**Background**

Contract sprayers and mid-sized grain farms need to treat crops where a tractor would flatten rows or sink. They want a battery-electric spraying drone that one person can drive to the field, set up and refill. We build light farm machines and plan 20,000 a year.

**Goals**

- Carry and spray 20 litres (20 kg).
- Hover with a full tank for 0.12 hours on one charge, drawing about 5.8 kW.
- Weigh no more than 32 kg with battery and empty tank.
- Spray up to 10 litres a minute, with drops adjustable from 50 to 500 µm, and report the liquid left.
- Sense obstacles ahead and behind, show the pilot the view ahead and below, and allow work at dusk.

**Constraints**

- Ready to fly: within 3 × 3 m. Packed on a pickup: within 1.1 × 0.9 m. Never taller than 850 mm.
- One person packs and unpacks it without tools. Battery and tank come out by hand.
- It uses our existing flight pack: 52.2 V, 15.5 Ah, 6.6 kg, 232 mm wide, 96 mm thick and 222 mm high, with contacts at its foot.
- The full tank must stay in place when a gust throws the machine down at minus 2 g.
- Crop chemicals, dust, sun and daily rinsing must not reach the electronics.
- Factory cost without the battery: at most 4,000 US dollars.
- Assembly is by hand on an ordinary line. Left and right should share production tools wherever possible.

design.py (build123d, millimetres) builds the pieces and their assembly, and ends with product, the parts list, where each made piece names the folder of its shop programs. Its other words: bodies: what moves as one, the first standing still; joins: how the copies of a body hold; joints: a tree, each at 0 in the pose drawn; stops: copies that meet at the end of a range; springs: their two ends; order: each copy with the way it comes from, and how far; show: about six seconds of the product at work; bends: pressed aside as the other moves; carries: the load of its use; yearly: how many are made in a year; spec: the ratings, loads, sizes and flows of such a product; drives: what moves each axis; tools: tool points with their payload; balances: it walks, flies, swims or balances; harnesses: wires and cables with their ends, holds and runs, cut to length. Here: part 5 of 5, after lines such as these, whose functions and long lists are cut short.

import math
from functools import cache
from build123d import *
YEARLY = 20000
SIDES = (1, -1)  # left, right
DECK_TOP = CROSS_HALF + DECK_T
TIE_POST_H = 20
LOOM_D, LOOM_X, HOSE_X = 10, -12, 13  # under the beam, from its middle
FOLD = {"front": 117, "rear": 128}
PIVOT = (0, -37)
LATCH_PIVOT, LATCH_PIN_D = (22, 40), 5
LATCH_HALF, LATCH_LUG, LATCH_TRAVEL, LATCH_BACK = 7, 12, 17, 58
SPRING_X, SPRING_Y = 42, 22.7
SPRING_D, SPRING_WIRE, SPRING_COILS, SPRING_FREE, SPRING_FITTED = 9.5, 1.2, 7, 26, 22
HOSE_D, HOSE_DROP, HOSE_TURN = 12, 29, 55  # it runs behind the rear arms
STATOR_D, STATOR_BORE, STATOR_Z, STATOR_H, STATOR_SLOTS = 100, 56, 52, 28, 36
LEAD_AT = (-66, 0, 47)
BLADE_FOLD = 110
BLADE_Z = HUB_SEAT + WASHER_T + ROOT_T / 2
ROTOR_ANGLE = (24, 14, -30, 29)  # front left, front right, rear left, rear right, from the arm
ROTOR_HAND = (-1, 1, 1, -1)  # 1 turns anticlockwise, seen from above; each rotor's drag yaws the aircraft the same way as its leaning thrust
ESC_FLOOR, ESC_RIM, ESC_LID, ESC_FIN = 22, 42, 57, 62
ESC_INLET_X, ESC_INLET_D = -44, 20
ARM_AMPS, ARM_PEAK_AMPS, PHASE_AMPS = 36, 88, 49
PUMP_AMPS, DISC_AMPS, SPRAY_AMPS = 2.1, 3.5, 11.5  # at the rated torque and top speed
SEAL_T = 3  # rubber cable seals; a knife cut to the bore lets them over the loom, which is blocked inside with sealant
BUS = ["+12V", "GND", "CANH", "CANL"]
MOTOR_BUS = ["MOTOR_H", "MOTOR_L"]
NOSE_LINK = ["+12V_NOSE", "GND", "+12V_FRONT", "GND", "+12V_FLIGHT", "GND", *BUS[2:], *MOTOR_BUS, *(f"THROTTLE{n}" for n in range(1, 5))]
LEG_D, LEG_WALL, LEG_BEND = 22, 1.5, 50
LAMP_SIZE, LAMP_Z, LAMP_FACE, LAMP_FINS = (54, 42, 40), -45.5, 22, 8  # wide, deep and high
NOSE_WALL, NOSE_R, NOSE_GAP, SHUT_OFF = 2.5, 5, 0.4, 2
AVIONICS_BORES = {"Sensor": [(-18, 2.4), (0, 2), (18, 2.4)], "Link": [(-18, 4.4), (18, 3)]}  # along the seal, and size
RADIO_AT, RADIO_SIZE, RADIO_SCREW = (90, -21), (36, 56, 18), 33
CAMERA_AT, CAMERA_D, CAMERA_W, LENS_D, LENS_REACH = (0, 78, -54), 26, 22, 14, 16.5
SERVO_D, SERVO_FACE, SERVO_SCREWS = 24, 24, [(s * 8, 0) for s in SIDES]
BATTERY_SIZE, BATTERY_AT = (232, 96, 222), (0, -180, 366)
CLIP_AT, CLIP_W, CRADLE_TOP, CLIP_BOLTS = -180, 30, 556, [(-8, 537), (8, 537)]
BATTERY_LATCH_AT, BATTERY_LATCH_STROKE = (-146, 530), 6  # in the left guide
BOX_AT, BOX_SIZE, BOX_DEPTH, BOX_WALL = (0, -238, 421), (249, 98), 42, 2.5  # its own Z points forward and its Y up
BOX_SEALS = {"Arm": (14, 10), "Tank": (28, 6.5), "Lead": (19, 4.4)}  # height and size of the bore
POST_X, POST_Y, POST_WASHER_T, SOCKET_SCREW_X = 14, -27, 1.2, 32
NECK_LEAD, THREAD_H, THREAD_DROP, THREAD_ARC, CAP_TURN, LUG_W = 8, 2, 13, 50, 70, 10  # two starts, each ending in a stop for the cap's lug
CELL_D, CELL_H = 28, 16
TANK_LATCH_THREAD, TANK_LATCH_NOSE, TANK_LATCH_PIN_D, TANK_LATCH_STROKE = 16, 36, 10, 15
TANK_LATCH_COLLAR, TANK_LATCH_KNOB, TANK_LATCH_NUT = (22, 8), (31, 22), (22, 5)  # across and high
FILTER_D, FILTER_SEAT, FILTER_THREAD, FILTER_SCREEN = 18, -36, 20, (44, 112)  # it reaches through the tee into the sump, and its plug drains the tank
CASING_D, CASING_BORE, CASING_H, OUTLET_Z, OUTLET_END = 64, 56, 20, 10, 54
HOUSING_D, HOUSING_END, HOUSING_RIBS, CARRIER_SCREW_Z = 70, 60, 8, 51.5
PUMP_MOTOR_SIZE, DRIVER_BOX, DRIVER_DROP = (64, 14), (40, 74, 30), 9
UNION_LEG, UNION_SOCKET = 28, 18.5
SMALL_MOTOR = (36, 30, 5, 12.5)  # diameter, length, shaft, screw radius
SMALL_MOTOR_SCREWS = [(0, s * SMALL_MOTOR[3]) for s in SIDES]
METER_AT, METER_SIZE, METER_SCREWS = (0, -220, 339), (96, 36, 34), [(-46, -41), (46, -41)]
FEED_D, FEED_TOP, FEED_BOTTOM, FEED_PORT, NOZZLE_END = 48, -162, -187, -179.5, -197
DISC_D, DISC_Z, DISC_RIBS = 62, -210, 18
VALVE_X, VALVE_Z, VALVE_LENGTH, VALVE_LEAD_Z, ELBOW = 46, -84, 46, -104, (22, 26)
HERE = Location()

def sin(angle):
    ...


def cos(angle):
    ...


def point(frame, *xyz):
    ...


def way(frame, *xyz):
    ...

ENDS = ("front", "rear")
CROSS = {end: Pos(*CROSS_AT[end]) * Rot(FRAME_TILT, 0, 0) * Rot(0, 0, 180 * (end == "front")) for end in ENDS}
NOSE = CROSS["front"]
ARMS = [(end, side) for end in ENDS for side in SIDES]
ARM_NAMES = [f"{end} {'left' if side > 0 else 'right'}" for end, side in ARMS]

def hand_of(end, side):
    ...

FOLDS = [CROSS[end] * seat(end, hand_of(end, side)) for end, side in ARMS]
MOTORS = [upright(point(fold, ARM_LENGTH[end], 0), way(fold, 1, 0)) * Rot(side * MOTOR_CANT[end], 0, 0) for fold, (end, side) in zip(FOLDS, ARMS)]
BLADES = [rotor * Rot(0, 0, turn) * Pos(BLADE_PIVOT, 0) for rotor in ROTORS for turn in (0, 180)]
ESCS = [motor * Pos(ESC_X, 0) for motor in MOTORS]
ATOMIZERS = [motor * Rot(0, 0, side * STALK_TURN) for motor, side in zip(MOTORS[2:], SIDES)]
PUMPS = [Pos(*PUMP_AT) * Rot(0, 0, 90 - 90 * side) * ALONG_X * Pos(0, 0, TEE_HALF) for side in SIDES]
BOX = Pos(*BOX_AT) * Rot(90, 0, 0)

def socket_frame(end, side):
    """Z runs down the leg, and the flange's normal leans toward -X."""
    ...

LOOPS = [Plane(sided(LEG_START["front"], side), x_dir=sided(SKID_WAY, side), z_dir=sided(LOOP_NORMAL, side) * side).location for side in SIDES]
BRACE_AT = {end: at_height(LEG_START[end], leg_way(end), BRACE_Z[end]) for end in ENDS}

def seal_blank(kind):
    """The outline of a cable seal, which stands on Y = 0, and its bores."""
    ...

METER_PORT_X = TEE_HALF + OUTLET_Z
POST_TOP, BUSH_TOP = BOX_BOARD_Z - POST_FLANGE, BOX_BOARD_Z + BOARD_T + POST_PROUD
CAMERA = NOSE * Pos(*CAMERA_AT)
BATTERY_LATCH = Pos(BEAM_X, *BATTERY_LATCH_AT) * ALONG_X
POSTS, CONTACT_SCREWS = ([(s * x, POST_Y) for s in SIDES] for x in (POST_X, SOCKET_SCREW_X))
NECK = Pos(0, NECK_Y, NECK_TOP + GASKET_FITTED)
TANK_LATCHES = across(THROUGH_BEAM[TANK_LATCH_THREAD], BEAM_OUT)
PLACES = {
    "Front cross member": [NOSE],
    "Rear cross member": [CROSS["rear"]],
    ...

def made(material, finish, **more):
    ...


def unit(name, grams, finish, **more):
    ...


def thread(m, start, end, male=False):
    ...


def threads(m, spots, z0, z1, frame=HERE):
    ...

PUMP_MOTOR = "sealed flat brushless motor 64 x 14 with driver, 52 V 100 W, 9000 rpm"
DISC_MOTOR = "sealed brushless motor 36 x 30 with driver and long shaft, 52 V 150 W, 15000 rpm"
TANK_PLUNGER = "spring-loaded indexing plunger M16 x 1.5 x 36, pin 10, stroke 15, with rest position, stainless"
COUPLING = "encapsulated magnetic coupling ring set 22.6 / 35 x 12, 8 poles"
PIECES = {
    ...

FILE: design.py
    "Cradle nut": {"bought": "ISO10511 M4"},
    "Power box": made("PC-ABS V0", "#55534c plastic"),
    "Power lid": made("PC-ABS V0", "#7c7a72 plastic"),
    "Lid gasket": made("foam", "black rubber"),
    "Arm seal": made("rubber EPDM", "black rubber"),
    "Tank seal": made("rubber EPDM", "black rubber"),
    "Lead seal": made("rubber EPDM", "black rubber"),
    "Box bolt": {"bought": "ISO7380 M4x12 with sealant"},
    "Box nut": {"bought": "ISO10511 M4"},
    "Lid screw": {"bought": "TAPPING 3.5x16"},
    "Battery socket": unit("blade battery connector 60 V, 200 A and 400 A for 30 s, with panel gasket, M6 posts and data lead", 150, "black plastic",
                           threads=threads(6, POSTS, POST_TOP, -4, BOX) + threads(4, CONTACT_SCREWS, 0, -10, BOX)),
    "Socket screw": {"bought": "ISO7380 M4x10 with nylon patch"},
    "Post bush": unit("solder-in terminal bush for M6, tinned hard copper", 1.5, "nickel", material="copper"),
    "Post washer": unit("conical spring washer 6.4 x 12 x 1.2", 0.7, "zinc steel"),
    "Post screw": {"bought": "ISO7380 M6x12 with threadlocker"},
    "Power board": made("FR4", "green"),
    "Spray board": made("FR4", "green"),
    "Power board screw": {"bought": "TAPPING 2.9x9.5"},
    "Board spacer": unit("nylon spacer 6 x 3.2 x 15", 0.4, "white plastic", material="PA6"),
    "Stack screw": {"bought": "TAPPING 2.9x25"},
    "Battery": unit("lithium flight battery 14S 52.2 V 15.5 Ah with protection board, gauge on SMBus, fuse, thermistors and power switch", 6600, "#c4c5c8 plastic"),
    "Cell seat": made("aluminium 6063-T6", "#1b1b1d paint"),
    "Seat bolt": {"bought": "ISO4762 M4x70"},
    "Seat nut": {"bought": "ISO10511 M4"},
    "Load cell": unit("button load cell 50 kg with M5 stud", 45, "stainless steel", threads=[thread(5, (0, 0, 0), (0, 0, -7), True)]),
    "Cell nut": {"bought": "CLINCH M5"},
    "Tank latch sleeve": unit("aluminium spacer sleeve 20 x 16.2 x 28", 8.2, "aluminium"),
    "Tank latch": unit(TANK_PLUNGER, 50, "stainless steel", threads=[thread(TANK_LATCH_THREAD, (0, 0, 0), (0, 0, -TANK_LATCH_NOSE), True)]),
    "Tank latch pin": unit(TANK_PLUNGER, 48, "black plastic"),
    "Tank latch nut": unit("flat nut DIN 80705 M16 x 1.5 A2 with threadlocker", 9, "stainless steel", threads=threads(TANK_LATCH_THREAD, [(0, 0)], 0, TANK_LATCH_NUT[1])),
    "Tank": made("HDPE", "#ecdfcd plastic"),
    "Strainer": made("PP", "#1d1d1f plastic"),
    "Cap gasket": made("foam", "black rubber"),
    "Filler cap": made("PP", "#8d8c90 plastic"),
    "Tank grommet": unit("FKM sealing grommet for a 16 hole and a 12 stem", 1.5, "black rubber", material="rubber FKM"),
    "Tank vent": unit("push-in tank breather valve 12", 6, "#f0622a plastic"),
    "Level switch": unit("push-in float switch 12", 12, "black plastic"),
    "Pump tee": made("HDPE", "#1d1d1f plastic"),
    "Outlet filter": unit("suction filter 18 x 150, 50 mesh, on a sealed M20 x 1.5 plug", 32, "black plastic", material="PP",
                          threads=[thread(FILTER_THREAD, (0, 0, FILTER_SEAT), (0, 0, FILTER_SEAT + 12), True)]),
    "Pump casing": made("PP-GF30", "#1d1d1f plastic"),
    "Pump cup": made("PP-GF30", "#1d1d1f plastic"),
    "Impeller": made("PPS-GF40", "#1d1d1f plastic"),
    "Pump housing": made("PA6-GF30", "#1d1d1f plastic"),
    "Magnet carrier": made("free-cutting steel 11SMnPb30", "zinc steel"),
    "Inlet seal": {"bought": "ORING 20x2"},
    "Casing seal": {"bought": "ORING 56x2"},
    "Pump spindle": unit("ceramic pump spindle 4 x 39 with thrust collar", 2, "white ceramic"),
    "Inner magnet": unit(COUPLING, 20, "black plastic"),
    "Outer magnet": unit(COUPLING, 28, "nickel"),
    "Pump motor": unit(PUMP_MOTOR, 185, "black paint", threads=threads(3, SMALL_MOTOR_SCREWS, 0, 7)),
    "Pump shaft": unit(PUMP_MOTOR, 6, "steel"),
    "Carrier screw": {"bought": "ISO4026 M3x4 with threadlocker"},
    "Outlet union": unit("push-in elbow union 12 mm", 14, "black plastic"),
    "Pump motor screw": {"bought": "ISO7380 M3x8 A2 with threadlocker", "finish": "stainless steel"},
    "Pump screw": {"bought": "TAPPING 4.2x38 A2", "finish": "stainless steel"},
    "Flow meter": unit("two-channel electromagnetic flow meter 12 V, 0.3 to 12 L/min", 170, "black plastic"),
    "Meter screw": {"bought": "TAPPING 2.9x9.5"},
    "Atomizer stalk": made("PA6-GF30", "#1d1d1f plastic"),
    "Stalk screw": {"bought": "ISO7380 M4x12 A2 with threadlocker", "finish": "stainless steel"},
    "Stalk bush": unit("rubber sleeve grommet for a 9 hole, 16 long", 0.8, "black rubber", material="rubber EPDM"),
    "Feed ring": made("aluminium 6061-T6", "#e2561f paint"),
    "Ring screw": {"bought": "ISO7380 M3x8 A2 with threadlocker", "finish": "stainless steel"},
    "Shaft seal": unit("lip seal 5 x 12 x 4 FKM", 1, "black rubber", material="rubber FKM"),
    "Atomizer motor": unit(DISC_MOTOR, 140, "black paint", threads=threads(3, SMALL_MOTOR_SCREWS, 0, 7)),
    "Atomizer shaft": unit(DISC_MOTOR, 11, "stainless steel", threads=threads(3, [(0, 0)], DISC_Z - FEED_TOP, DISC_Z - FEED_TOP + 8)),
    "Atomizer motor screw": {"bought": "ISO7380 M3x30 A2 with threadlocker", "finish": "stainless steel"},
    "Lower disc": made("acetal (POM)", "#1d1d1f plastic"),
    "Upper disc": made("acetal (POM)", "#1d1d1f plastic"),
    "Disc screw": {"bought": "ISO7380 M3x8 A2 with threadlocker", "finish": "stainless steel"},
    "Valve": unit("solenoid valve 12 V 4 W, normally shut, bore 7", 70, "black plastic", threads=threads(10, [(VALVE_X, 0)], VALVE_Z, VALVE_Z - 11)),
    "Valve screw": {"bought": "TAPPING 2.9x9.5 A2", "finish": "stainless steel"},
    "Valve elbow": unit("push-in elbow 12 mm, M10 x 1 taper thread with sealant", 12, "black plastic", threads=[thread(10, (0, 0, 0), (0, 0, -10), True)]),
    "Feed elbow": unit("push-in elbow 12 mm, M10 x 1 taper thread with sealant", 12, "black plastic", threads=[thread(10, (0, 0, 0), (0, 0, -10), True)]),
    "Feed tube": unit("nylon tube 12 x 8, cut to length", 4, "black plastic", material="PA12"),
}
for name, piece in PIECES.items():
    if "bought" not in piece:
        piece.setdefault("folder", name.lower().replace(" ", "_"))


def named(piece, k=0, of=1):
    """The copies of a piece that belong to the k-th of several like assemblies."""
    each = len(PLACES[piece]) // of
    return [f"{piece}-{k * each + n + 1}" for n in range(each)]


def gather(pieces, k=0, of=1):
    return [copy for piece in pieces for copy in named(piece, k, of)]


def place_of(copy):
    piece, _, number = copy.rpartition("-")
    return PLACES[piece][int(number) - 1]


def tube_of(k):
    return f"{ARMS[k][0].capitalize()} arm tube-{k % 2 + 1}"


def blade_of(k, n):
    return f"{'Anticlockwise' if ROTOR_HAND[k] > 0 else 'Clockwise'} blade-{2 * ROTOR_HAND[:k].count(ROTOR_HAND[k]) + n + 1}"


def hinge(name, on_body, moves, frame, along=(0, 0, 1), **more):
    return {"name": name, "type": "hinge", "on": on_body, "moves": moves, "at": frame.position, "axis": way(frame, *along), **more}


def pairs(first, second, how):
    """Joins each copy of the first piece to the copy of the second that it belongs to."""
    a, b = named(first), named(second)
    return [[copy, b[n * len(b) // len(a)], how] for n, copy in enumerate(a)]


def put(copies, travel=30, along=(0, 0, 1)):
    """Steps that bring the copies in along a direction of their own."""
    steps = {}
    for copy in copies:
        direction = [round(v, 6) + 0.0 for v in way(place_of(copy), *along)]
        steps.setdefault(tuple(direction), {"put": [], "from": direction, "travel": travel})["put"].append(copy)
    return list(steps.values())


def fit(rows, k=0, of=1):
    return [step for piece, *how in rows for step in put(named(piece, k, of), *how)]


def built_aside(name, first, steps, direction, travel):
    return [{"group": name, "steps": [{"put": first}, *steps]}, {"put": ["@" + name], "from": direction, "travel": travel}]


DOWN, OUT, BACK = (0, 0, -1), (1, 0, 0), (-1, 0, 0)
ON_ARM = ["Root sleeve", "Hinge pin", "Hinge nut", "Arm rivet", "Latch pin", "Latch spring", "Motor mount", "Mount cap", "End guard", "Guard screw", "Motor screw", "Mount screw",
          "Motor base", "Stator", "Stator pin", "Bearing outer ring", "Wave washer", "Controller tray", "Controller lid", "Controller gasket", "Phase seal", "Controller strap", "Grommet",
          "Controller board", "Thermal pad", "Controller board screw", "Controller screw"]
ON_REAR_ARM = ["Hose clip", "Atomizer stalk", "Stalk screw", "Stalk bush", "Feed ring", "Ring screw", "Shaft seal", "Atomizer motor", "Atomizer motor screw", "Valve", "Valve screw",
               "Valve elbow", "Feed elbow", "Feed tube"]
ON_ROTOR = ["Motor bell", "Rotor ring", "Bell screw", "Rotor magnets", "Motor shaft", "Bearing inner ring", "Bearing spacer", "Shaft shim", "Shaft nut", "Rotor hub", "Blade clamp", "Hub screw",
            "Lower blade washer", "Upper blade washer", "Blade thrust washer", "Blade spring washer", "Blade bolt", "Blade nut washer", "Blade nut"]
BLADES_STOWED, STOWED_OUT = 85, {"front": 0, "rear": 3}

bodies = {"frame": ["Front cross member-1"], "camera": ["Pilot camera-1", "Tilt output-1"], "battery": ["Battery-1"], "battery latch": ["Battery latch pin-1"],
          "filler cap": ["Filler cap-1", "Tank grommet-2", "Tank vent-1"]}

joints = [hinge("camera tilt", "frame", "camera", CAMERA, BACK, range=[-20, 80]),
          {"name": "battery lift", "type": "slide", "on": "frame", "moves": "battery", "at": BATTERY_AT, "axis": [0, 0, 1], "range": [0, 200], "comes_out": True,
           "after": {"battery latch": BATTERY_LATCH_STROKE}, "holds_by": "hand"},
          {"name": "battery latch", "type": "slide", "on": "frame", "moves": "battery latch", "at": BATTERY_LATCH.position, "axis": OUT, "range": [0, BATTERY_LATCH_STROKE]},
          {"name": "filler", "type": "screw", "on": "frame", "moves": "filler cap", "at": NECK.position, "axis": [0, 0, 1], "pitch": NECK_LEAD, "range": [0, CAP_TURN], "comes_out": True}]
drives = [{"joint": "camera tilt", "by": ["Tilt servo-1", "Tilt output-1"], "rated": 0.06, "peak": 0.15, "speed": 90}]
stops = [{"joint": "battery lift", "at": 0, "between": ["Battery-1", "Left battery guide-1"]}, {"joint": "filler", "at": 0, "between": ["Filler cap-1", "Tank-1"]}]
stops += [{"joint": "battery latch", "at": at, "between": ["Battery latch pin-1", "Battery latch-1"]} for at in (0, BATTERY_LATCH_STROKE)]
springs = []
joins = (pairs("Latch pin", "Root sleeve", "press") + pairs("Latch magnet", "Latch lever", "glue") + pairs("Stator", "Motor base", "press")
         + pairs("Stator pin", "Motor base", "press") + pairs("Bearing outer ring", "Motor base", "press")[::2] + pairs("Motor shaft", "Motor bell", "press")
         + pairs("Rotor magnets", "Rotor ring", "glue") + pairs("Damper nut", "Front deck", "press") + pairs("Post bush", "Power board", "solder")
         + pairs("Radio nut", "Front deck", "press") + pairs("Cell nut", "Rear deck", "press") + pairs("Antenna cap", "Nose shell", "glue")
         + pairs("Pilot camera", "Tilt output", "press")  # on a spline
         + [["Level switch-1", "Tank grommet-1", "press"], ["Tank vent-1", "Tank grommet-2", "press"]] + pairs("Pump tee", "Tank", "weld")
         + pairs("Pump spindle", "Pump cup", "press") + pairs("Outer magnet", "Magnet carrier", "glue")
         + pairs("Inner magnet", "Impeller", "glue")
         + pairs("Outlet union", "Pump casing", "crimp")  # the union's collet bites the stem, and can be released
         + pairs("Thermal pad", "Controller lid", "glue") + pairs("Avionics vent", "Avionics cover", "glue")  # by their own tack
         + pairs("Shaft seal", "Feed ring", "press") + pairs("Stalk bush", "Atomizer stalk", "press") + pairs("Cradle pad", "Arm cradle", "glue")
         + [["Cap gasket-1", "Tank-1", "rests"], ["Strainer-1", "Cap gasket-1", "rests"], ["Cap gasket-2", "Strainer-1", "rests"]]
         + pairs("Upper disc", "Lower disc", "weld") + [["Tank-1", cell, "rests"] for cell in named("Load cell")]
         + [["Front radome-1", "Radar base-1", "glue"], ["Rear radome-1", "Radar base-2", "glue"]]
         + [[hanger, f"{ENDS[n // 2].capitalize()} brace-1", "clamp"] for n, hanger in enumerate(named("Hanger"))])
stowed = {}

for k, (arm, (end, side)) in enumerate(zip(ARM_NAMES, ARMS)):
    n, member = k + 1, f"{end.capitalize()} cross member-1"
    bodies[f"{arm} arm"] = [tube_of(k), *gather(ON_ARM, k, 4), *(gather(ON_REAR_ARM, k - 2, 2) if end == "rear" else [])]
    bodies[f"{arm} latch"] = [f"Latch lever-{n}", f"Latch magnet-{n}"]
    bodies[f"{arm} rotor"] = gather(ON_ROTOR, k, 4)
    stowed[arm] = {f"{arm} rotor": 90 - ROTOR_ANGLE[k] - side * STOWED_OUT[end],
                   f"{arm} blade 1": BLADES_STOWED, f"{arm} blade 2": -BLADES_STOWED, f"{arm} latch": LATCH_TRAVEL}
    # The latch holds the arm open. Folded, a front arm is held by its cradle's pads, and a rear arm lies toward its stop by its weight.
    joints += [hinge(f"{arm} fold", "frame", f"{arm} arm", FOLDS[k] * Pos(*PIVOT), DOWN, range=[0, FOLD[end]], after=stowed[arm], holds_by=[f"Latch lever-{n}", member]),
               hinge(f"{arm} latch", f"{arm} arm", f"{arm} latch", FOLDS[k] * Pos(*LATCH_PIVOT), DOWN, range=[0, LATCH_TRAVEL]),
               hinge(f"{arm} rotor", f"{arm} arm", f"{arm} rotor", MOTORS[k] * Pos(0, 0, STATOR_Z + STATOR_H / 2))]
    drives.append({"joint": f"{arm} rotor", "by": [f"Stator-{n}", f"Rotor magnets-{n}"], "rated": 8, "peak": 16, "speed": 14400})
    stops += [{"joint": f"{arm} fold", "at": at, "between": [f"Root sleeve-{n}", member]} for at in (0, FOLD[end])]
    springs.append({"copy": f"Latch spring-{n}", "from": [f"{arm} arm", point(FOLDS[k], SPRING_X, SPRING_Y)], "to": [f"{arm} latch", point(FOLDS[k], SPRING_X, SPRING_Y + SPRING_FITTED)]})
    for b in range(2):
        bodies[f"{arm} blade {b + 1}"] = [blade_of(k, b)]
        joints.append(hinge(f"{arm} blade {b + 1}", f"{arm} rotor", f"{arm} blade {b + 1}", BLADES[2 * k + b] * Pos(0, 0, BLADE_Z), range=[-BLADE_FOLD, BLADE_FOLD],
                            holds_by=[f"Upper blade washer-{2 * k + b + 1}", blade_of(k, b)]))
    joins += [[tube_of(k), f"Root sleeve-{n}", "glue"], [f"Latch sensor-{n}", member, "glue"]]
    joins += [[clip, tube_of(k), "snap"] for clip in named("Hose clip", k - 2, 2)] if end == "rear" else []

for k, hand in enumerate(("left", "right")):
    bodies[f"{hand} disc"] = gather(["Lower disc", "Upper disc", "Disc screw", "Atomizer shaft"], k, 2)
    bodies[f"{hand} impeller"] = gather(["Pump shaft", "Magnet carrier", "Carrier screw", "Outer magnet", "Inner magnet", "Impeller"], k, 2)
    joints += [hinge(f"{hand} atomizer", f"rear {hand} arm", f"{hand} disc", ATOMIZERS[k] * Pos(0, 0, FEED_TOP)),
               hinge(f"{hand} pump", "frame", f"{hand} impeller", PUMPS[k] * Pos(0, 0, HOUSING_END))]
    drives += [{"joint": f"{hand} atomizer", "by": [f"Atomizer motor-{k + 1}", f"Atomizer shaft-{k + 1}"], "rated": 0.1, "peak": 0.2, "speed": 90000},
               {"joint": f"{hand} pump", "by": [f"Pump motor-{k + 1}", f"Pump shaft-{k + 1}"], "rated": 0.1, "peak": 0.2, "speed": 54000}]
    latch, plunger = f"{hand} tank latch", gather(["Tank latch pin", "Tank latch"], k, 2)
    bodies[latch] = plunger[:1]
    joints.append({"name": latch, "type": "slide", "on": "frame", "moves": latch, "at": TANK_LATCHES[k].position, "axis": [SIDES[k], 0, 0], "range": [0, TANK_LATCH_STROKE]})
    stops += [{"joint": latch, "at": at, "between": plunger} for at in (0, TANK_LATCH_STROKE)]


def frame_steps():
    return ([{"put": ["Front cross member-1"]}] + fit([("Left side beam", 60, (0, 1, 0)), ("Right side beam", 60, (0, 1, 0)), ("Rear cross member", 80, (0, 1, 0))])
            + fit([("Crush sleeve", 32), ("Guide sleeve", 32), ("Seat sleeve", 62, DOWN), ("Frame bolt", 46), ("Hinge bush", 14), ("Latch strike", 12), ("Latch sensor", 14),
                   ("Tie post", 50), ("Tie screw", 12)]))


def gear_steps():
    steps = []
    for s, hand in enumerate(("Left", "Right")):
        ends = [step for k in (s, s + 2) for step in fit([("Leg socket", 70, DOWN), ("Leg bolt", 40), ("Leg nut", 10)], k, 4)]
        steps += built_aside(f"{hand} leg", [f"{hand} landing loop-1"], ends, way(NOSE, *DOWN), 30)
    steps += fit([("Leg screw", 90)]) + put(named("Back brace clamp")[::2], 20, DOWN) + put(named("Front brace clamp")[1::2], 20)
    for k, end in enumerate(ENDS):
        brace_copy, hangers = f"{end.capitalize()} brace-1", named("Hanger", k, 2)
        steps += built_aside(f"{end} brace", [brace_copy], put(hangers[:1], 200, BACK) + put(hangers[1:], 200, OUT), way(place_of(brace_copy), 0, 0, 1), 30)
    steps += put(named("Back brace clamp")[1::2], 20, DOWN) + put(named("Front brace clamp")[::2], 20) + fit([("Clamp bolt", 35), ("Clamp nut", 10)])
    radar = fit([("Radar base", 20), ("Radar unit", 40), ("Radar screw", 15)], 1, 2) + fit([("Rear radome", 125), ("Radar steady", 65, DOWN), ("Steady screw", 16)])
    return (steps + fit([("Lamp", 20, DOWN)]) + built_aside("rear radar", ["Radar bracket-1"], radar, [0, 1, 0], 30) + fit([("Hanger bolt", 18), ("Hanger nut", 6)]))


def arm_steps(k):
    arm, up = ARM_NAMES[k], way(MOTORS[k], 0, 0, 1)
    bell = fit([("Motor shaft", 72), ("Rotor ring", 62, DOWN), ("Bell screw", 12), ("Rotor magnets", 60, DOWN)], k, 4)
    motor = [{"put": [f"Bearing outer ring-{2 * k + n + 1}", f"Bearing inner ring-{2 * k + n + 1}"], "from": up * s, "travel": 15} for n, s in enumerate((-1, 1))]
    motor[1:1] = fit([("Bearing spacer", 35), ("Wave washer", 15)], k, 4)
    motor += fit([("Stator pin", 35), ("Stator", 45)], k, 4) + built_aside(f"{arm} bell", [f"Motor bell-{k + 1}"], bell, up, 62)
    motor += fit([("Shaft shim", 20, DOWN), ("Shaft nut", 20), ("Motor mount", 25, DOWN), ("Motor screw", 55)], k, 4)
    steps = put([tube_of(k)], 90, OUT) + fit([("Arm rivet", 15)], k, 4)
    steps += fit([("Hose clip", 45, (0, -1, 0))], k - 2, 2) if k > 1 else []
    steps += fit([("Mount cap", 30, DOWN)], k, 4) + built_aside(f"{arm} motor", [f"Motor base-{k + 1}"], motor, up, 30)
    steps += fit([("Mount screw", 45), ("End guard", 30), ("Guard screw", 20), ("Controller tray", 30), ("Grommet", 25)], k, 4)
    return (built_aside(f"{arm} arm", [f"Root sleeve-{k + 1}"], steps, way(FOLDS[k], *OUT), 40) + fit([("Hinge pin", 80), ("Hinge nut", 15), ("Latch spring", 25)], k, 4)
            + built_aside(f"{arm} lever", [f"Latch lever-{k + 1}"], fit([("Latch magnet", 10, DOWN)], k, 4), way(FOLDS[k], 0, 1), 25) + fit([("Latch pin", 30)], k, 4))


def rotor_steps(k):
    steps = fit([("Lower blade washer", 20)], k, 4) + put([blade_of(k, n) for n in range(2)], 25)
    steps += fit([("Upper blade washer", 10), ("Blade thrust washer", 10), ("Blade spring washer", 10), ("Blade clamp", 10), ("Blade bolt", 45),
                  ("Blade nut washer", 25), ("Blade nut", 25)], k, 4)
    return built_aside(f"{ARM_NAMES[k]} rotor", [f"Rotor hub-{k + 1}"], steps, way(MOTORS[k], 0, 0, 1), 20)


def atomizer_steps(k):
    head = fit([("Shaft seal", 10)], k, 2) + put([f"Atomizer motor-{k + 1}", f"Atomizer shaft-{k + 1}"], 55) + fit([("Atomizer motor screw", 35), ("Feed elbow", 12)], k, 2)
    down = way(ATOMIZERS[k], *DOWN)
    return (fit([("Atomizer stalk", 20, DOWN), ("Stalk screw", 155), ("Stalk bush", 158, DOWN)], k, 2) + built_aside(f"spray head {k + 1}", [f"Feed ring-{k + 1}"], head, down, 50)
            + built_aside(f"discs {k + 1}", [f"Lower disc-{k + 1}"], fit([("Upper disc", 20)], k, 2), down, 25)
            + fit([("Disc screw", 10), ("Ring screw", 10), ("Feed tube", 25)], k, 2)
            + [{"put": [f"Valve-{k + 1}"], "path": [down * -(UNION_SOCKET + 1), way(ATOMIZERS[k], *OUT) * 30]}] + fit([("Valve screw", 12), ("Valve elbow", 11)], k, 2))


def pump_steps(k):
    out = way(PUMPS[k], 0, 0, 1)
    wheel = built_aside(f"impeller {k + 1}", [f"Impeller-{k + 1}"], fit([("Inner magnet", 20)], k, 2), -out, 30) + fit([("Pump spindle", 45, DOWN)], k, 2)
    drive = put([f"Pump motor-{k + 1}", f"Pump shaft-{k + 1}"], 20) + fit([("Pump motor screw", 45), ("Magnet carrier", 40, DOWN), ("Carrier screw", 30), ("Outer magnet", 20, DOWN)], k, 2)
    return (fit([("Inlet seal", 6), ("Pump casing", 15), ("Casing seal", 6)], k, 2) + built_aside(f"wet end {k + 1}", [f"Pump cup-{k + 1}"], wheel, out, 20)
            + built_aside(f"pump drive {k + 1}", [f"Pump housing-{k + 1}"], drive, out, 25) + fit([("Pump screw", 40), ("Outlet union", 20)], k, 2))


order = frame_steps() + gear_steps()
order += put(["Left battery guide-1"], 40, BACK) + put(["Right battery guide-1"], 40, OUT)
order += fit([("Guide bolt", 42), ("Guide nut", 8), ("Arm cradle", 35, OUT), ("Cradle bolt", 15), ("Cell seat", 20), ("Seat bolt", 75), ("Seat nut", 8)])
order += [{"put": [nut], "path": [way(at, 0, 0, 1) * 7, [0, math.copysign(20, at.position.Y - CLIP_AT), 0], way(at, 0, 0, 1) * 150]}
          for nut, at in zip(named("Cradle nut"), PLACES["Cradle nut"])]
order += fit([("Cradle pad", 20, OUT)]) + put(["Battery latch-1", "Battery latch pin-1"], 45) + fit([("Battery latch nut", 20)])
order += fit([("Tank latch sleeve", 32)]) + put(gather(["Tank latch", "Tank latch pin"]), 55) + fit([("Tank latch nut", 25)])
order += built_aside("power box", ["Power box-1"], fit([("Battery socket", 20, (0, 1, 0)), ("Socket screw", 50), ("Flow meter", 20, (0, 1, 0)), ("Meter screw", 12)])
                     + built_aside("bushed board", ["Power board-1"], fit([("Post bush", 10, DOWN)]), way(BOX, 0, 0, 1), 45)
                     + fit([("Power board screw", 45), ("Post washer", 45), ("Post screw", 45)]), [0, 0, -1], 100)
order += fit([("Box bolt", 14), ("Box nut", 7)])
order += [step for k in range(4) for step in arm_steps(k)] + atomizer_steps(0) + atomizer_steps(1)
order += fit([("Controller board", 15), ("Controller board screw", 15), ("Thermal pad", 10), ("Controller gasket", 10), ("Phase seal", 20, (0, 1, 0)), ("Controller lid", 20),
              ("Controller strap", 30, DOWN), ("Controller screw", 60)])
order += built_aside("front deck", ["Front deck-1"], fit([("Damper nut", 5), ("Radio nut", 5), ("Deck grommet", 8)]), way(NOSE, 0, 0, 1), 30)
order += built_aside("rear deck", ["Rear deck-1"], fit([("Cell nut", 5)]), way(NOSE, 0, 0, 1), 30)
order += fit([("Deck screw", 15), ("Load cell", 12), ("Radio module", 20), ("Radio screw", 30),
              ("Damper", 10), ("Avionics case", 15), ("Damper screw", 25), ("Avionics board", 20), ("Avionics board screw", 20)])
order += fit([("Board spacer", 45), ("Spray board", 30), ("Stack screw", 45),
              *[(f"{kind} seal", 41, (0, 1, 0)) for kind in BOX_SEALS], ("Lid gasket", 12), ("Power lid", 12), ("Lid screw", 18)])
camera_steps = [{"group": "tilt unit", "steps": [{"put": ["Tilt servo-1", "Tilt output-1"]}, *fit([("Pilot camera", 15, BACK)])]},
                {"put": ["@tilt unit"], "from": way(NOSE, 0, 0, 1), "travel": 40}, *fit([("Servo screw", 12)])]
order += built_aside("chin", ["Camera housing-1"], camera_steps + fit([("Chin cover", 35), ("Camera housing screw", 15), ("Camera grommet", 10)]), way(NOSE, 0, 2, -1), 60)
order += fit([("Chin screw", 35), ("Link antenna", 35), *[(f"{kind} seal", 18, (0, 1, 0)) for kind in AVIONICS_BORES],
              ("Avionics gasket", 10), ("Avionics cover", 15), ("Avionics screw", 15), ("Avionics vent", 10)])
order += built_aside("nose", ["Nose shell-1"], fit([("Radar base", 20), ("Radar unit", 40), ("Radar screw", 15)], 0, 2)
                     + fit([("Front radome", 125), ("Stereo camera", 15), ("Stereo screw", 12), ("RTK antenna", 15), ("Antenna nut", 12), ("Antenna cap", 35)]), way(NOSE, 0, 0, 1), 80)
order += fit([("Shell screw", 90), ("Front cover", 60, (0, 1, 0)), ("Cover screw", 90)])
order += built_aside("tank", ["Tank-1"], put(["Tank grommet-1"], 10) + fit([("Level switch", 45), ("Pump tee", 20, BACK), ("Outlet filter", 155, DOWN)]) + pump_steps(0) + pump_steps(1), [0, 0, 1], 460)
order[-1]["aside"] = {pin: [side * TANK_LATCH_STROKE, 0, 0] for pin, side in zip(named("Tank latch pin"), SIDES)}
order += fit([("Cable saddle", 20, DOWN), ("Saddle screw", 20)]) + put(["Cap gasket-1"], 10) + fit([("Strainer", 50)]) + put(["Cap gasket-2"], 10)
order += [{**fit([("Filler cap", 30)])[0], "turn": {"at": NECK.position, "axis": [0, 0, 1], "angle": CAP_TURN}}]
order += put(["Tank grommet-2"], 10) + fit([("Tank vent", 14)])
order += [step for k in range(4) for step in rotor_steps(k)] + fit([("Hub screw", 60)])
order += [{**fit([("Battery", 220)])[0], "aside": {"Battery latch pin-1": [BATTERY_LATCH_STROKE, 0, 0]}}]


# ---------------------------------------------------------------- wires and hoses

POWER, SPRAY, FLIGHT = "Power board-1", "Spray board-1", "Avionics board-1"
STACKED, CONTROLLERS_IN = "Stack screw-4", "Controller board screw-16"
EITHER_WAY = "wired one to one, so either end suits either board"
TOP, AHEAD, BEHIND = (0, 0, 1), (0, 1, 0), (0, -1, 0)
COLOURS = {"+52V": "red", "+12V": "orange", "GND": "black", "CANH": "yellow", "CANL": "green", **dict.fromkeys("UVW", "black")}


def plug(board, number, **more):
    return {"board": board, "ref": f"J{number}", **more}


def lead(copy, at, out, by="lead", **more):
    """A wire's end on a bought unit, in the unit's own frame."""
    return {"on": copy, "by": by, "at": point(place_of(copy), *at), "out": way(place_of(copy), *out), **more}


def hold(frame, at, along, **how):
    return {**how, "at": point(frame, *at), "along": way(frame, *along)}


def through_seal(kind, n, bore=0):
    copy, (x, height, _) = f"{kind} seal-{n}", seal_blank(kind)[3][bore]
    return hold(place_of(copy), (x, height, SEAL_T / 2), TOP, by=copy, after=copy)


def under_beam(side, x, d):
    return {f"beam{n}": hold(place_of(copy), (x, 0, -d / 2), (0, side, 0), by=copy, after=copy) for n, copy in enumerate(named("Cable saddle", SIDES.index(side), 2), 1)}


def led(frame, hand, *spots):
    return [point(frame, hand * x, y, z) for x, y, z in spots]


def strands(start, end, nets, size, amps=0, loaded=2, first=1, last=1):
    """One wire for each net, from pin to pin in turn. Only the first few, the supply wires, carry the current."""
    return [[net, f"{start}.{first + n}", f"{end}.{last + n}", f"AWG{size} silicone {COLOURS.get(net.split('>')[0].split('_')[0], ('white', 'blue')[n % 2])}",
             amps * (n < loaded)] for n, net in enumerate(nets)]


def screened(kind, d, start, end, nets, colours, first=1, last=1):
    """Its screen is earthed at the first end only."""
    return {"kind": kind, "d": d, "from": start, "to": end, "cores": [[net, str(first + n), str(last + n), colour, 0.01] for n, (net, colour) in enumerate(zip(nets, colours))]}


def jumper(name, after, start, end, via, wires, *seals, **cover):
    return {"name": name, "after": after, "ends": {"a": start, "b": end}, "holds": {f"seal{n}": through_seal(*seal) for n, seal in enumerate(seals, 1)},
            "runs": [{"via": ["a", *via, "b"], **cover}], "wires": strands("a", "b", *wires)}


def arm_loom(k):
    """Supply, motor bus and throttle to an arm's speed controller, and the latch sensor's pair.
    The board is soldered on above its tray, and the loom slides back through the grommet as it goes in."""
    n, pair = k + 1, ("2x0.08 screened twisted pair, high flex", 2, "signals", "controller")
    return {"name": f"{ARM_NAMES[k].capitalize()} arm", "after": "Latch pin-4",
            "ends": {"supply": plug(POWER, 3 + k), "signals": plug(POWER, 7 + k), "controller": plug(f"Controller board-{n}", 1, out=way(ESCS[k], *DOWN)),
                     "latch": lead(f"Latch sensor-{n}", (0, 0, 0), DOWN)},
            "holds": {"grommet": hold(ESCS[k], (ESC_INLET_X, 0, ESC_FLOOR + 1), TOP, by=f"Grommet-{n}", after=CONTROLLERS_IN), "tube": hold(ESCS[k], (ESC_INLET_X - 32, 0, -8), OUT),
                      "post": hold(PLACES["Tie post"][k], (0, 0, TIE_POST_H + LOOM_D / 2), OUT, tie=f"Tie post-{n}"), "seal": through_seal("Arm", n)},
            "runs": [["tube", 49, "grommet", 15, "controller"], ["supply", 23 if k < 2 else 25, "seal"], ["signals", 34, "seal"]],
            "wires": [["+52V", "supply.2", "controller.1", "AWG12 silicone red", ARM_AMPS], ["GND>RETURN", "supply.1", "controller.2", "AWG12 silicone black", ARM_AMPS],
                      *strands("signals", "latch", [f"LATCH{n}", "GND"], 26, first=5)],
            "cables": [screened(*pair, MOTOR_BUS, ("yellow", "green"), last=3), screened(*pair, [f"THROTTLE{n}>PULSE", "GND>PULSE_RETURN"], ("white", "black"), 3, 5)]}


def front_loom(k):
    loom, hand = arm_loom(k), hand_of(*ARMS[k])
    slack = led(NOSE, hand, (58, -18, 6), (66, -46, 4), (82, -60, 2), (98, -48, 2), (108, -26, 3), (136, -20, 3), (162, -11, 0)) + led(FOLDS[k], 1, (10, 1, 0), (90, 10, 0), (170, -10, 0), (250, 10, 0))
    loom["runs"] += [["seal", 128, *led(NOSE, hand, (28, -77, -18), (15, -58, -4), (12, -32, 5), (20, -13, 7)), "post"], {"via": ["post", 552, *slack, "tube"], "cover": "braid"},
                     ["post", 148, *led(NOSE, hand, (72, 0, 0), (110, -6, -12), (140, -14, -14)), "latch"]]
    return loom


def load_cell_cable(loom, number, out, *via):
    loom["ends"] |= {f"scale{number}": plug(SPRAY, 5 + number, after=STACKED),
                     f"cell{number}": lead(f"Load cell-{number}", Vector(out).normalized() * CELL_D / 2 + Vector(0, 0, 6), out)}
    loom["runs"] += [[f"scale{number}", 51, "seal"], {"via": [*via, f"cell{number}"], "cover": "sleeve"}]
    loom["cables"].append(screened("4x0.08 screened cable", 2.5, f"scale{number}", f"cell{number}", ("+3V3", "GND", f"CELL{number}P", f"CELL{number}N"), ("red", "black", "green", "white")))


def rear_loom(k):
    """It also serves the arm's atomizer and valve, the load cells and the rear radar. The valve's joints are potted, and the radar's plug is sealed."""
    loom, side, n, tray = arm_loom(k), ARMS[k][1], k - 1, CROSS["rear"]
    loom["ends"] |= {"head": plug(SPRAY, 3 + n, after=STACKED), "valve": lead(f"Valve-{n}", (VALVE_X - 13, 0, VALVE_LEAD_Z), BACK, "solder"),
                     "atomizer": lead(f"Atomizer motor-{n}", (0, 0, SMALL_MOTOR[1]), TOP, "Micro-Fit 3", fitted_in_place=True)}
    loom["holds"] |= {"stalk": hold(MOTORS[k], (0, 0, -75), DOWN), **under_beam(side, LOOM_X, LOOM_D)}
    slack = led(tray, side, (72, -38, 14), (80, -64, 6), (98, -54, 2), (108, -28, 3), (136, -23, 3), (160, -15, 0)) + led(FOLDS[k], 1, *[(10 + 70 * m, (0, 11, -11, 11, -11, 8)[m], 0) for m in range(6)])
    loom["runs"] += [["head", 45, "seal"],
                     {"via": ["seal", 205, *led(HERE, side, (160, -230, 428), (142, -160, 424)), "beam1", 141, "beam2", 315,
                              *led(HERE, side, (126, 116, 318), (80, 146, 290), (32, 156, 304)), *led(tray, side, (16, -66, -8), (22, -38, 12)), "post"], "cover": "ties"},
                     {"via": ["post", 648, *slack, "tube"], "cover": "braid"}, ["post", 140, *led(tray, side, (84, -20, 0), (116, -14, -12), (144, -14, -14)), "latch"],
                     {"via": ["tube", 350, *led(MOTORS[k], 1, (-150, 0, -12), (-25, 0, 0), (0, 0, -18), (0, 0, -34)), "stalk"], "cover": "sleeve"},
                     ["stalk", 101, *led(ATOMIZERS[k - 2], 1, *[(11 * cos(90 * m), 11 * sin(90 * m), -81 - 5 * m) for m in range(1, 7)]), "atomizer"],
                     ["stalk", 55, point(ATOMIZERS[k - 2], 15, 0, VALVE_LEAD_Z), "valve"]]
    loom["wires"] += strands("head", "atomizer", [f"+52V_DISC{n}", "GND", f"DISC{n}"], 22, DISC_AMPS) + strands("head", "valve", ["+12V", f"VALVE{n}"], 26, 0.35, first=4)
    load_cell_cable(loom, n, AHEAD, "beam1", 195, *led(HERE, side, (123.5, -40, 402), (123.5, -2, 440), (130, -16, 474)))
    if side > 0:
        load_cell_cable(loom, 3, OUT, "beam2", 210, *led(HERE, 1, (120, 116, 346), (98, 126, 364), (56, 150, 370)))
    else:
        leg = socket_frame("rear", side)
        inside = way(leg.inverse(), *way(LOOPS[1], 0, 0, 1)) * (LEG_D / 2 + 2)
        loom["ends"] |= {"bus": plug(POWER, 14), "radar": lead("Radar unit-2", (0, 0, 0), DOWN, "M8 4")}
        loom["holds"] |= {f"leg{m}": hold(leg, (inside.X, inside.Y, z), TOP, tie="Right landing loop-1") for m, z in ((1, 85), (2, 122))}
        loom["runs"] += [["bus", 32, "seal"], {"via": ["beam2", 250, (-132, 150, 296), "leg1", 38, "leg2", 134, (-135, BRACE_AT["rear"].Y - 4, 160), "radar"], "cover": "sleeve"}]
        loom["wires"] += strands("bus", "radar", ["+12V_REAR", "GND"], 26, 0.85)
        loom["cables"].append(screened("2x0.08 screened twisted pair", 2, "bus", "radar", BUS[2:], ("yellow", "green"), 3, 3))
    return loom


def hose(name, start, end, *via, **holds):
    return {"name": name, "after": "@tank", "ends": {"in": lead(*start, "fitting"), "out": lead(*end, "fitting")}, "holds": holds, "runs": [["in", *via, "out"]],
            "cables": [{"kind": "black PU hose 12x8", "d": HOSE_D, "from": "in", "to": "out"}]}


def hoses(k):
    hand, side, n, (high, reach) = ("Left", "Right")[k], SIDES[k], k + 1, ELBOW
    holds = under_beam(side, HOSE_X, HOSE_D)
    holds |= {f"clip{m}": hold(place_of(clip), (0, -HOSE_DROP, 0), TOP, by=clip) for m, clip in enumerate(named("Hose clip", k, 2), 1)}
    return [hose(f"{hand} pump hose", (f"Outlet union-{n}", (UNION_LEG, 0, UNION_LEG), OUT), ("Flow meter-1", (side * METER_PORT_X, 0, -METER_SIZE[2] / 2 - 8), DOWN), 142),
            hose(f"{hand} arm hose", ("Flow meter-1", (side * (METER_SIZE[0] / 2 + 8), 0, 0), (side, 0, 0)), (f"Valve elbow-{n}", (reach, 0, high), OUT),
                 235, *led(HERE, side, (125, -205, 365), (154, -150, 408)), "beam1", 140, "beam2", 425, *led(HERE, side, (178, 148, 300), (212, 245, 290), (252, 326, 332)),
                 "clip1", 201, "clip2", 187, "clip3", 139, point(MOTORS[k + 2], -50, 25 * side, -46), **holds)]


def antenna_cable(kind, n, after, start, port, *via, **holds):
    return {"name": f"{kind} cable {n}", "after": after, "ends": {"antenna": lead(f"{kind} antenna-{n}", *start), "radio": lead("Radio module-1", *port, "SMA", keyed="by coloured sleeves")},
            "holds": holds, "runs": [["antenna", *via, "radio"]], "cables": [{"kind": "coax", "d": 1.8, "from": "antenna", "to": "radio"}]}


def rtk_cable(n, x, *via):
    return antenna_cable("RTK", n, "@nose", ((0, 0, -10), DOWN), ((x, RADIO_SIZE[1] / 2, 12), AHEAD), *via)


def link_cable(n, y, *via, **holds):
    return antenna_cable("Link", n, "Link antenna-2", ((0, -7, 6), BEHIND), ((RADIO_SIZE[0] / 2, y, 12), OUT), *via, **holds)


PUMP_NETS = [[f"+52V_PUMP{n}", "GND", f"PUMP{n}", f"TACH{n}"] for n in (1, 2)]
TANK_PLUG = {"by": "Deutsch 12", "at": (0, -184, 294), "row": OUT}  # sealed; with this and the two push-in hoses undone and its latches drawn, the tank lifts out
TANK_LEAD = {"name": "Tank lead", "after": STACKED, "ends": {"board": plug(SPRAY, 2), "plug": {**TANK_PLUG, "out": BEHIND, "mates": "Tank.plug"}},
             "holds": {"seal": through_seal("Tank", 1)},
             "runs": [["board", 15, "seal"], {"via": ["seal", 125, (0, -258, 316), "plug"], "cover": "sleeve"}],
             "wires": [wire for nets, amps, pin in ((PUMP_NETS[0], PUMP_AMPS, 1), (PUMP_NETS[1], PUMP_AMPS, 5), (["LEVEL", "GND"], 0, 9))
                       for wire in strands("board", "plug", nets, 22, amps, first=pin, last=pin)]}
TANK_LOOM = {"name": "Tank", "after": "@tank",
             "ends": {"plug": {**TANK_PLUG, "out": AHEAD, "mates": "Tank lead.plug"}, "level": lead("Level switch-1", (0, 0, 6), TOP),
                      **{f"pump{n}": lead(f"Pump motor-{n}", (0, DRIVER_BOX[1] / 2 - DRIVER_DROP, 20), AHEAD) for n in (1, 2)}},
             "holds": {"wall": hold(HERE, (0, -120.2, 250), DOWN, by="tape", on="Tank-1")},
             "runs": [{"via": ["plug", 70, "wall"], "cover": "sleeve"}, ["wall", 65, "level"],
                      *[{"via": ["wall", 160, *led(HERE, side, (22, -108, 212), (76, -118, 212)), f"pump{n}"], "cover": "sleeve"} for n, side in enumerate(SIDES, 1)]],
             "wires": [*[wire for n, nets in enumerate(PUMP_NETS, 1) for wire in strands("plug", f"pump{n}", nets, 22, PUMP_AMPS, first=4 * n - 3)],
                       *strands("plug", "level", ["LEVEL", "GND"], 22, first=9)]}
METER_LOOM = {"name": "Flow meter and lamp", "after": "@power box",
              "ends": {"spray": plug(SPRAY, 3, after=STACKED), "meter": lead("Flow meter-1", (24, -METER_SIZE[1] / 2, 0), BEHIND),
                       "power": plug(POWER, 13), "lamp": lead("Lamp-1", (20.5, LAMP_SIZE[1] - LAMP_FACE, LAMP_Z), AHEAD)},
              "holds": {"seal": through_seal("Lead", 2)},
              "runs": [["spray", 22, "seal"], ["power", 50, "seal"], {"via": ["seal", 51, "meter"], "cover": "sleeve"}, {"via": ["seal", 180, "lamp"], "cover": "sleeve"}],
              "wires": strands("spray", "meter", ["+12V", "GND", "FLOW1", "FLOW2"], 24, 0.15) + strands("power", "lamp", ["+12V_LAMP", "LAMP"], 24, 0.85)}
CAMERA_LOOM = {"name": "Pilot camera", "after": "Servo screw-2",
               "ends": {"board": plug(FLIGHT, 5, after="@chin"), "camera": lead("Pilot camera-1", (-CAMERA_W / 2, 0, 0), BACK), "servo": lead("Tilt servo-1", (17, 0, SERVO_D / 2), TOP)},
               "holds": {"seal": through_seal("Sensor", 1, 2), "grommet": hold(PLACES["Camera grommet"][0], (0, 0, NOSE_WALL / 2), DOWN, by="Camera grommet-1", after="Camera grommet-1")},
               "runs": [["board", 15, "seal", 90, point(NOSE, 12, 78, 22), "grommet"], ["grommet", 29, "servo"], ["grommet", 45, point(CAMERA, -18, -9, 11), "camera"]],
               "wires": strands("board", "camera", ["+12V_CAMERA", "GND", "VIDEO"], 28, 0.2) + strands("board", "servo", ["+12V_SERVO", "GND", "TILT"], 28, 0.2, first=4)}

# Rails: 52.2 V from the battery (its own protection, fuse and switch), 110 A in a loaded hover, through the blade socket's posts to the power board.
#   52 V, fused 15 A, to the spray board by XT30, and from there fused 3 A to each pump and 5 A to each atomizer.
#   12 V from five 1 A converters on the power board, which bear 100 V: one each for the cameras, the two radars and the lamp,
#   and one for the flight controller and the radio, which the lamp's backs up through a diode.
#   Each controller board and the spray board make 12 V, 1 A of their own, and every board its 3.3 V.
# Commands: each lift motor has its own opto-isolated throttle line, and a CAN bus at 125 kbit/s that only the four controllers share backs these up.
#   A second CAN bus links the sensors, the spray board and the power board, which reads the battery's gauge on J16.
# There is no stop button: the handset stops the motors, the battery switches the power, and the valves shut without current.
# The boards are varnished, and each lies in a gasketed box with sealed leads
# Lift motors: six-transistor bridge on the controller board, phase leads; the rotor's angle comes from the back-EMF.
# Pumps and level switch: spray board J2, tank loom. Atomizers and valves: J4 and J5, rear arm looms. These four motors carry their drivers.
# Flow meter: spray board J3. Load cells: J6 to J8, screened. Latch sensors: power board J7 to J10. Lamp: J13. Rear radar: J14.
# Front radar, stereo camera, radio with RTK, pilot camera and its servo: avionics board J2 to J5.
harnesses = [
    front_loom(0), front_loom(1), rear_loom(2), rear_loom(3), TANK_LEAD, TANK_LOOM, METER_LOOM, CAMERA_LOOM, *hoses(0), *hoses(1),
    *[jumper(f"{arm.capitalize()} phase leads", CONTROLLERS_IN, plug(f"Controller board-{k + 1}", 2, out=way(ESCS[k], 1, 0, 1)),
             lead(f"Stator-{k + 1}", LEAD_AT, BACK, row=way(ESCS[k], *BEHIND), pitch=5.5), [25, "seal1", 57], ("UVW", 10, PHASE_AMPS, 3), ("Phase", k + 1), cover="sleeve")
      for k, arm in enumerate(ARM_NAMES)],
    jumper("Battery gauge", "@power box", plug(POWER, 16), lead("Battery socket-1", point(BOX, 0, POST_Y, BOX_WALL), BEHIND), [22], (["SCL", "SDA", "GND"], 28)),
    jumper("Spray supply", STACKED, plug(POWER, 12), plug(SPRAY, 1, keyed="one end is male and the other female"), [38], (["GND", "+52V_SPRAY>+52V"], 16, SPRAY_AMPS)),
    jumper("Spray bus", STACKED, plug(POWER, 15), plug(SPRAY, 9, keyed=EITHER_WAY), [40], (BUS[2:], 26), cover="twisted"),
    jumper("Avionics link", FLIGHT, plug(POWER, 11), plug(FLIGHT, 1, keyed=EITHER_WAY), [36, "seal1", 110, point(NOSE, 0, -74, 20), "seal2", 14], (NOSE_LINK, 26, 0.85, 6),
           ("Lead", 1), ("Link", 1), cover="twisted"),
    jumper("Radio", "Radio screw-1", plug(FLIGHT, 4), lead("Radio module-1", (-11, -RADIO_SIZE[1] / 2, 10), BEHIND), [15, "seal1", 70, point(NOSE, 58, -68, 38)],
           (["+12V_RADIO", "GND", "RADIO_TX", "RADIO_RX", "VIDEO", "GND"], 26, 0.7), ("Link", 1, 1)),
    jumper("Front radar", FLIGHT, plug(FLIGHT, 2), lead("Radar unit-1", (0, 0, 0), DOWN, "M8 4"), [15, "seal1", 105, *led(NOSE, 1, (-20, 82, 54), (-14, 52, 66))],
           (["+12V_FRONT", *BUS[1:]], 26, 0.85), ("Sensor", 1), cover="twisted"),
    jumper("Stereo camera", FLIGHT, plug(FLIGHT, 3), lead("Stereo camera-1", (0, 0, 0), DOWN, "M5 4"), [14, "seal1", 120, *led(NOSE, 1, (4, 82, 56), (14, 48, 76), (12, 36, 94))],
           (["+12V_STEREO", *BUS[1:]], 28, 0.25), ("Sensor", 1, 1), cover="twisted"),
    rtk_cable(1, -11, 310, *led(NOSE, 1, (-126, -8, 66), (-60, -8, 66), (24, 0, 66), (62, 44, 62), (76, 42, 40))),
    rtk_cable(2, 0, 150, *led(NOSE, 1, (134, 8, 62), (116, 46, 50), (96, 44, 38))),
    link_cable(1, 8, 86, *led(NOSE, 1, (114, 54, -12), (116, 52, 16)), "deck", 70, point(NOSE, 139, 2, 32),
               deck=hold(NOSE, (120, 33, DECK_TOP + 1), (1, -2, 0), by="tape", on="Front deck-1")),  # clear of the latch's hook
    link_cable(2, -8, 110, *led(NOSE, 1, (-94, 52, -14), (-88, 48, 20)), "deck1", 101, "deck2", 170, *led(NOSE, 1, (116, 38, 30), (148, 0, 36)),
               **{f"deck{n}": hold(NOSE, (x, 36.5, DECK_TOP + 1), OUT, by="tape", on="Front deck-1") for n, x in ((1, -50), (2, 50))}),
]


def running(turns, spraying):
    spray = {f"{hand} {what}": 360 * spraying * sense for hand in ("left", "right") for what, sense in (("pump", 1), ("atomizer", -1))}
    return {f"{arm} rotor": 360 * turns * hand for arm, hand in zip(ARM_NAMES, ROTOR_HAND)} | spray


STOWED = {joint: value for arm in ARM_NAMES for joint, value in stowed[arm].items()}
FOLDED_ARMS = {f"{arm} fold": FOLD[end] for arm, (end, _) in zip(ARM_NAMES, ARMS)}
ROTOR_THRUST = 257
TANK_UPLIFT = 260  # on each latch pin, with the full tank at minus 2 g

product = {
    "name": "Agricultural spraying drone",
    "yearly": YEARLY,
    "pieces": PIECES,
    "bodies": bodies,
    "joins": joins,
    "joints": joints,
    "stops": stops,
    "springs": springs,
    "bends": [[buffer, tube_of(n // 2)] for n, buffer in enumerate(named("Cradle pad"))],
    "drives": drives,
    "harnesses": harnesses,
    "order": order,
    "balances": True,  # it flies
    "tools": [{"on": "Tank-1", "at": [0, 20, 450], "payload_kg": 20}],
    "carries": [{"on": ["Tank-1"], "newtons": 200}],
    "show": [{"move": STOWED, "seconds": 0.5},
             {"move": FOLDED_ARMS, "seconds": 1.2},
             {"move": dict.fromkeys(FOLDED_ARMS, 0), "seconds": 1.2},
             {"move": dict.fromkeys(STOWED, 0), "seconds": 0.5},
             {"move": running(2, 0) | {"camera tilt": 80}, "seconds": 1.4},
             {"move": running(6, 7), "light": True, "seconds": 1.6, "steady": True}],
    "spec": {"grams": 32000,
             "volts": 52.2, "watts": 5800, "run_hours": 0.12,
             "flows": [{"of": "water", "bar": 1, "in": point(pump, 0, 0, -5.5), "out": point(pump, 0, OUTLET_END - 2, OUTLET_Z), "bore": 7} for pump in PUMPS],
             "loads": [{"on": f"Rotor hub-{k + 1}", "newtons": ROTOR_THRUST, "way": way(motor, 0, 0, 1), "at": point(motor, 0, 0, BLADE_Z)} for k, motor in enumerate(MOTORS)]
             + [{"on": pin, "newtons": TANK_UPLIFT, "way": TOP, "at": point(place_of(pin), 0, 0, -TANK_LATCH_NOSE - TANK_LATCH_STROKE)} for pin in named("Tank latch pin")]},
}
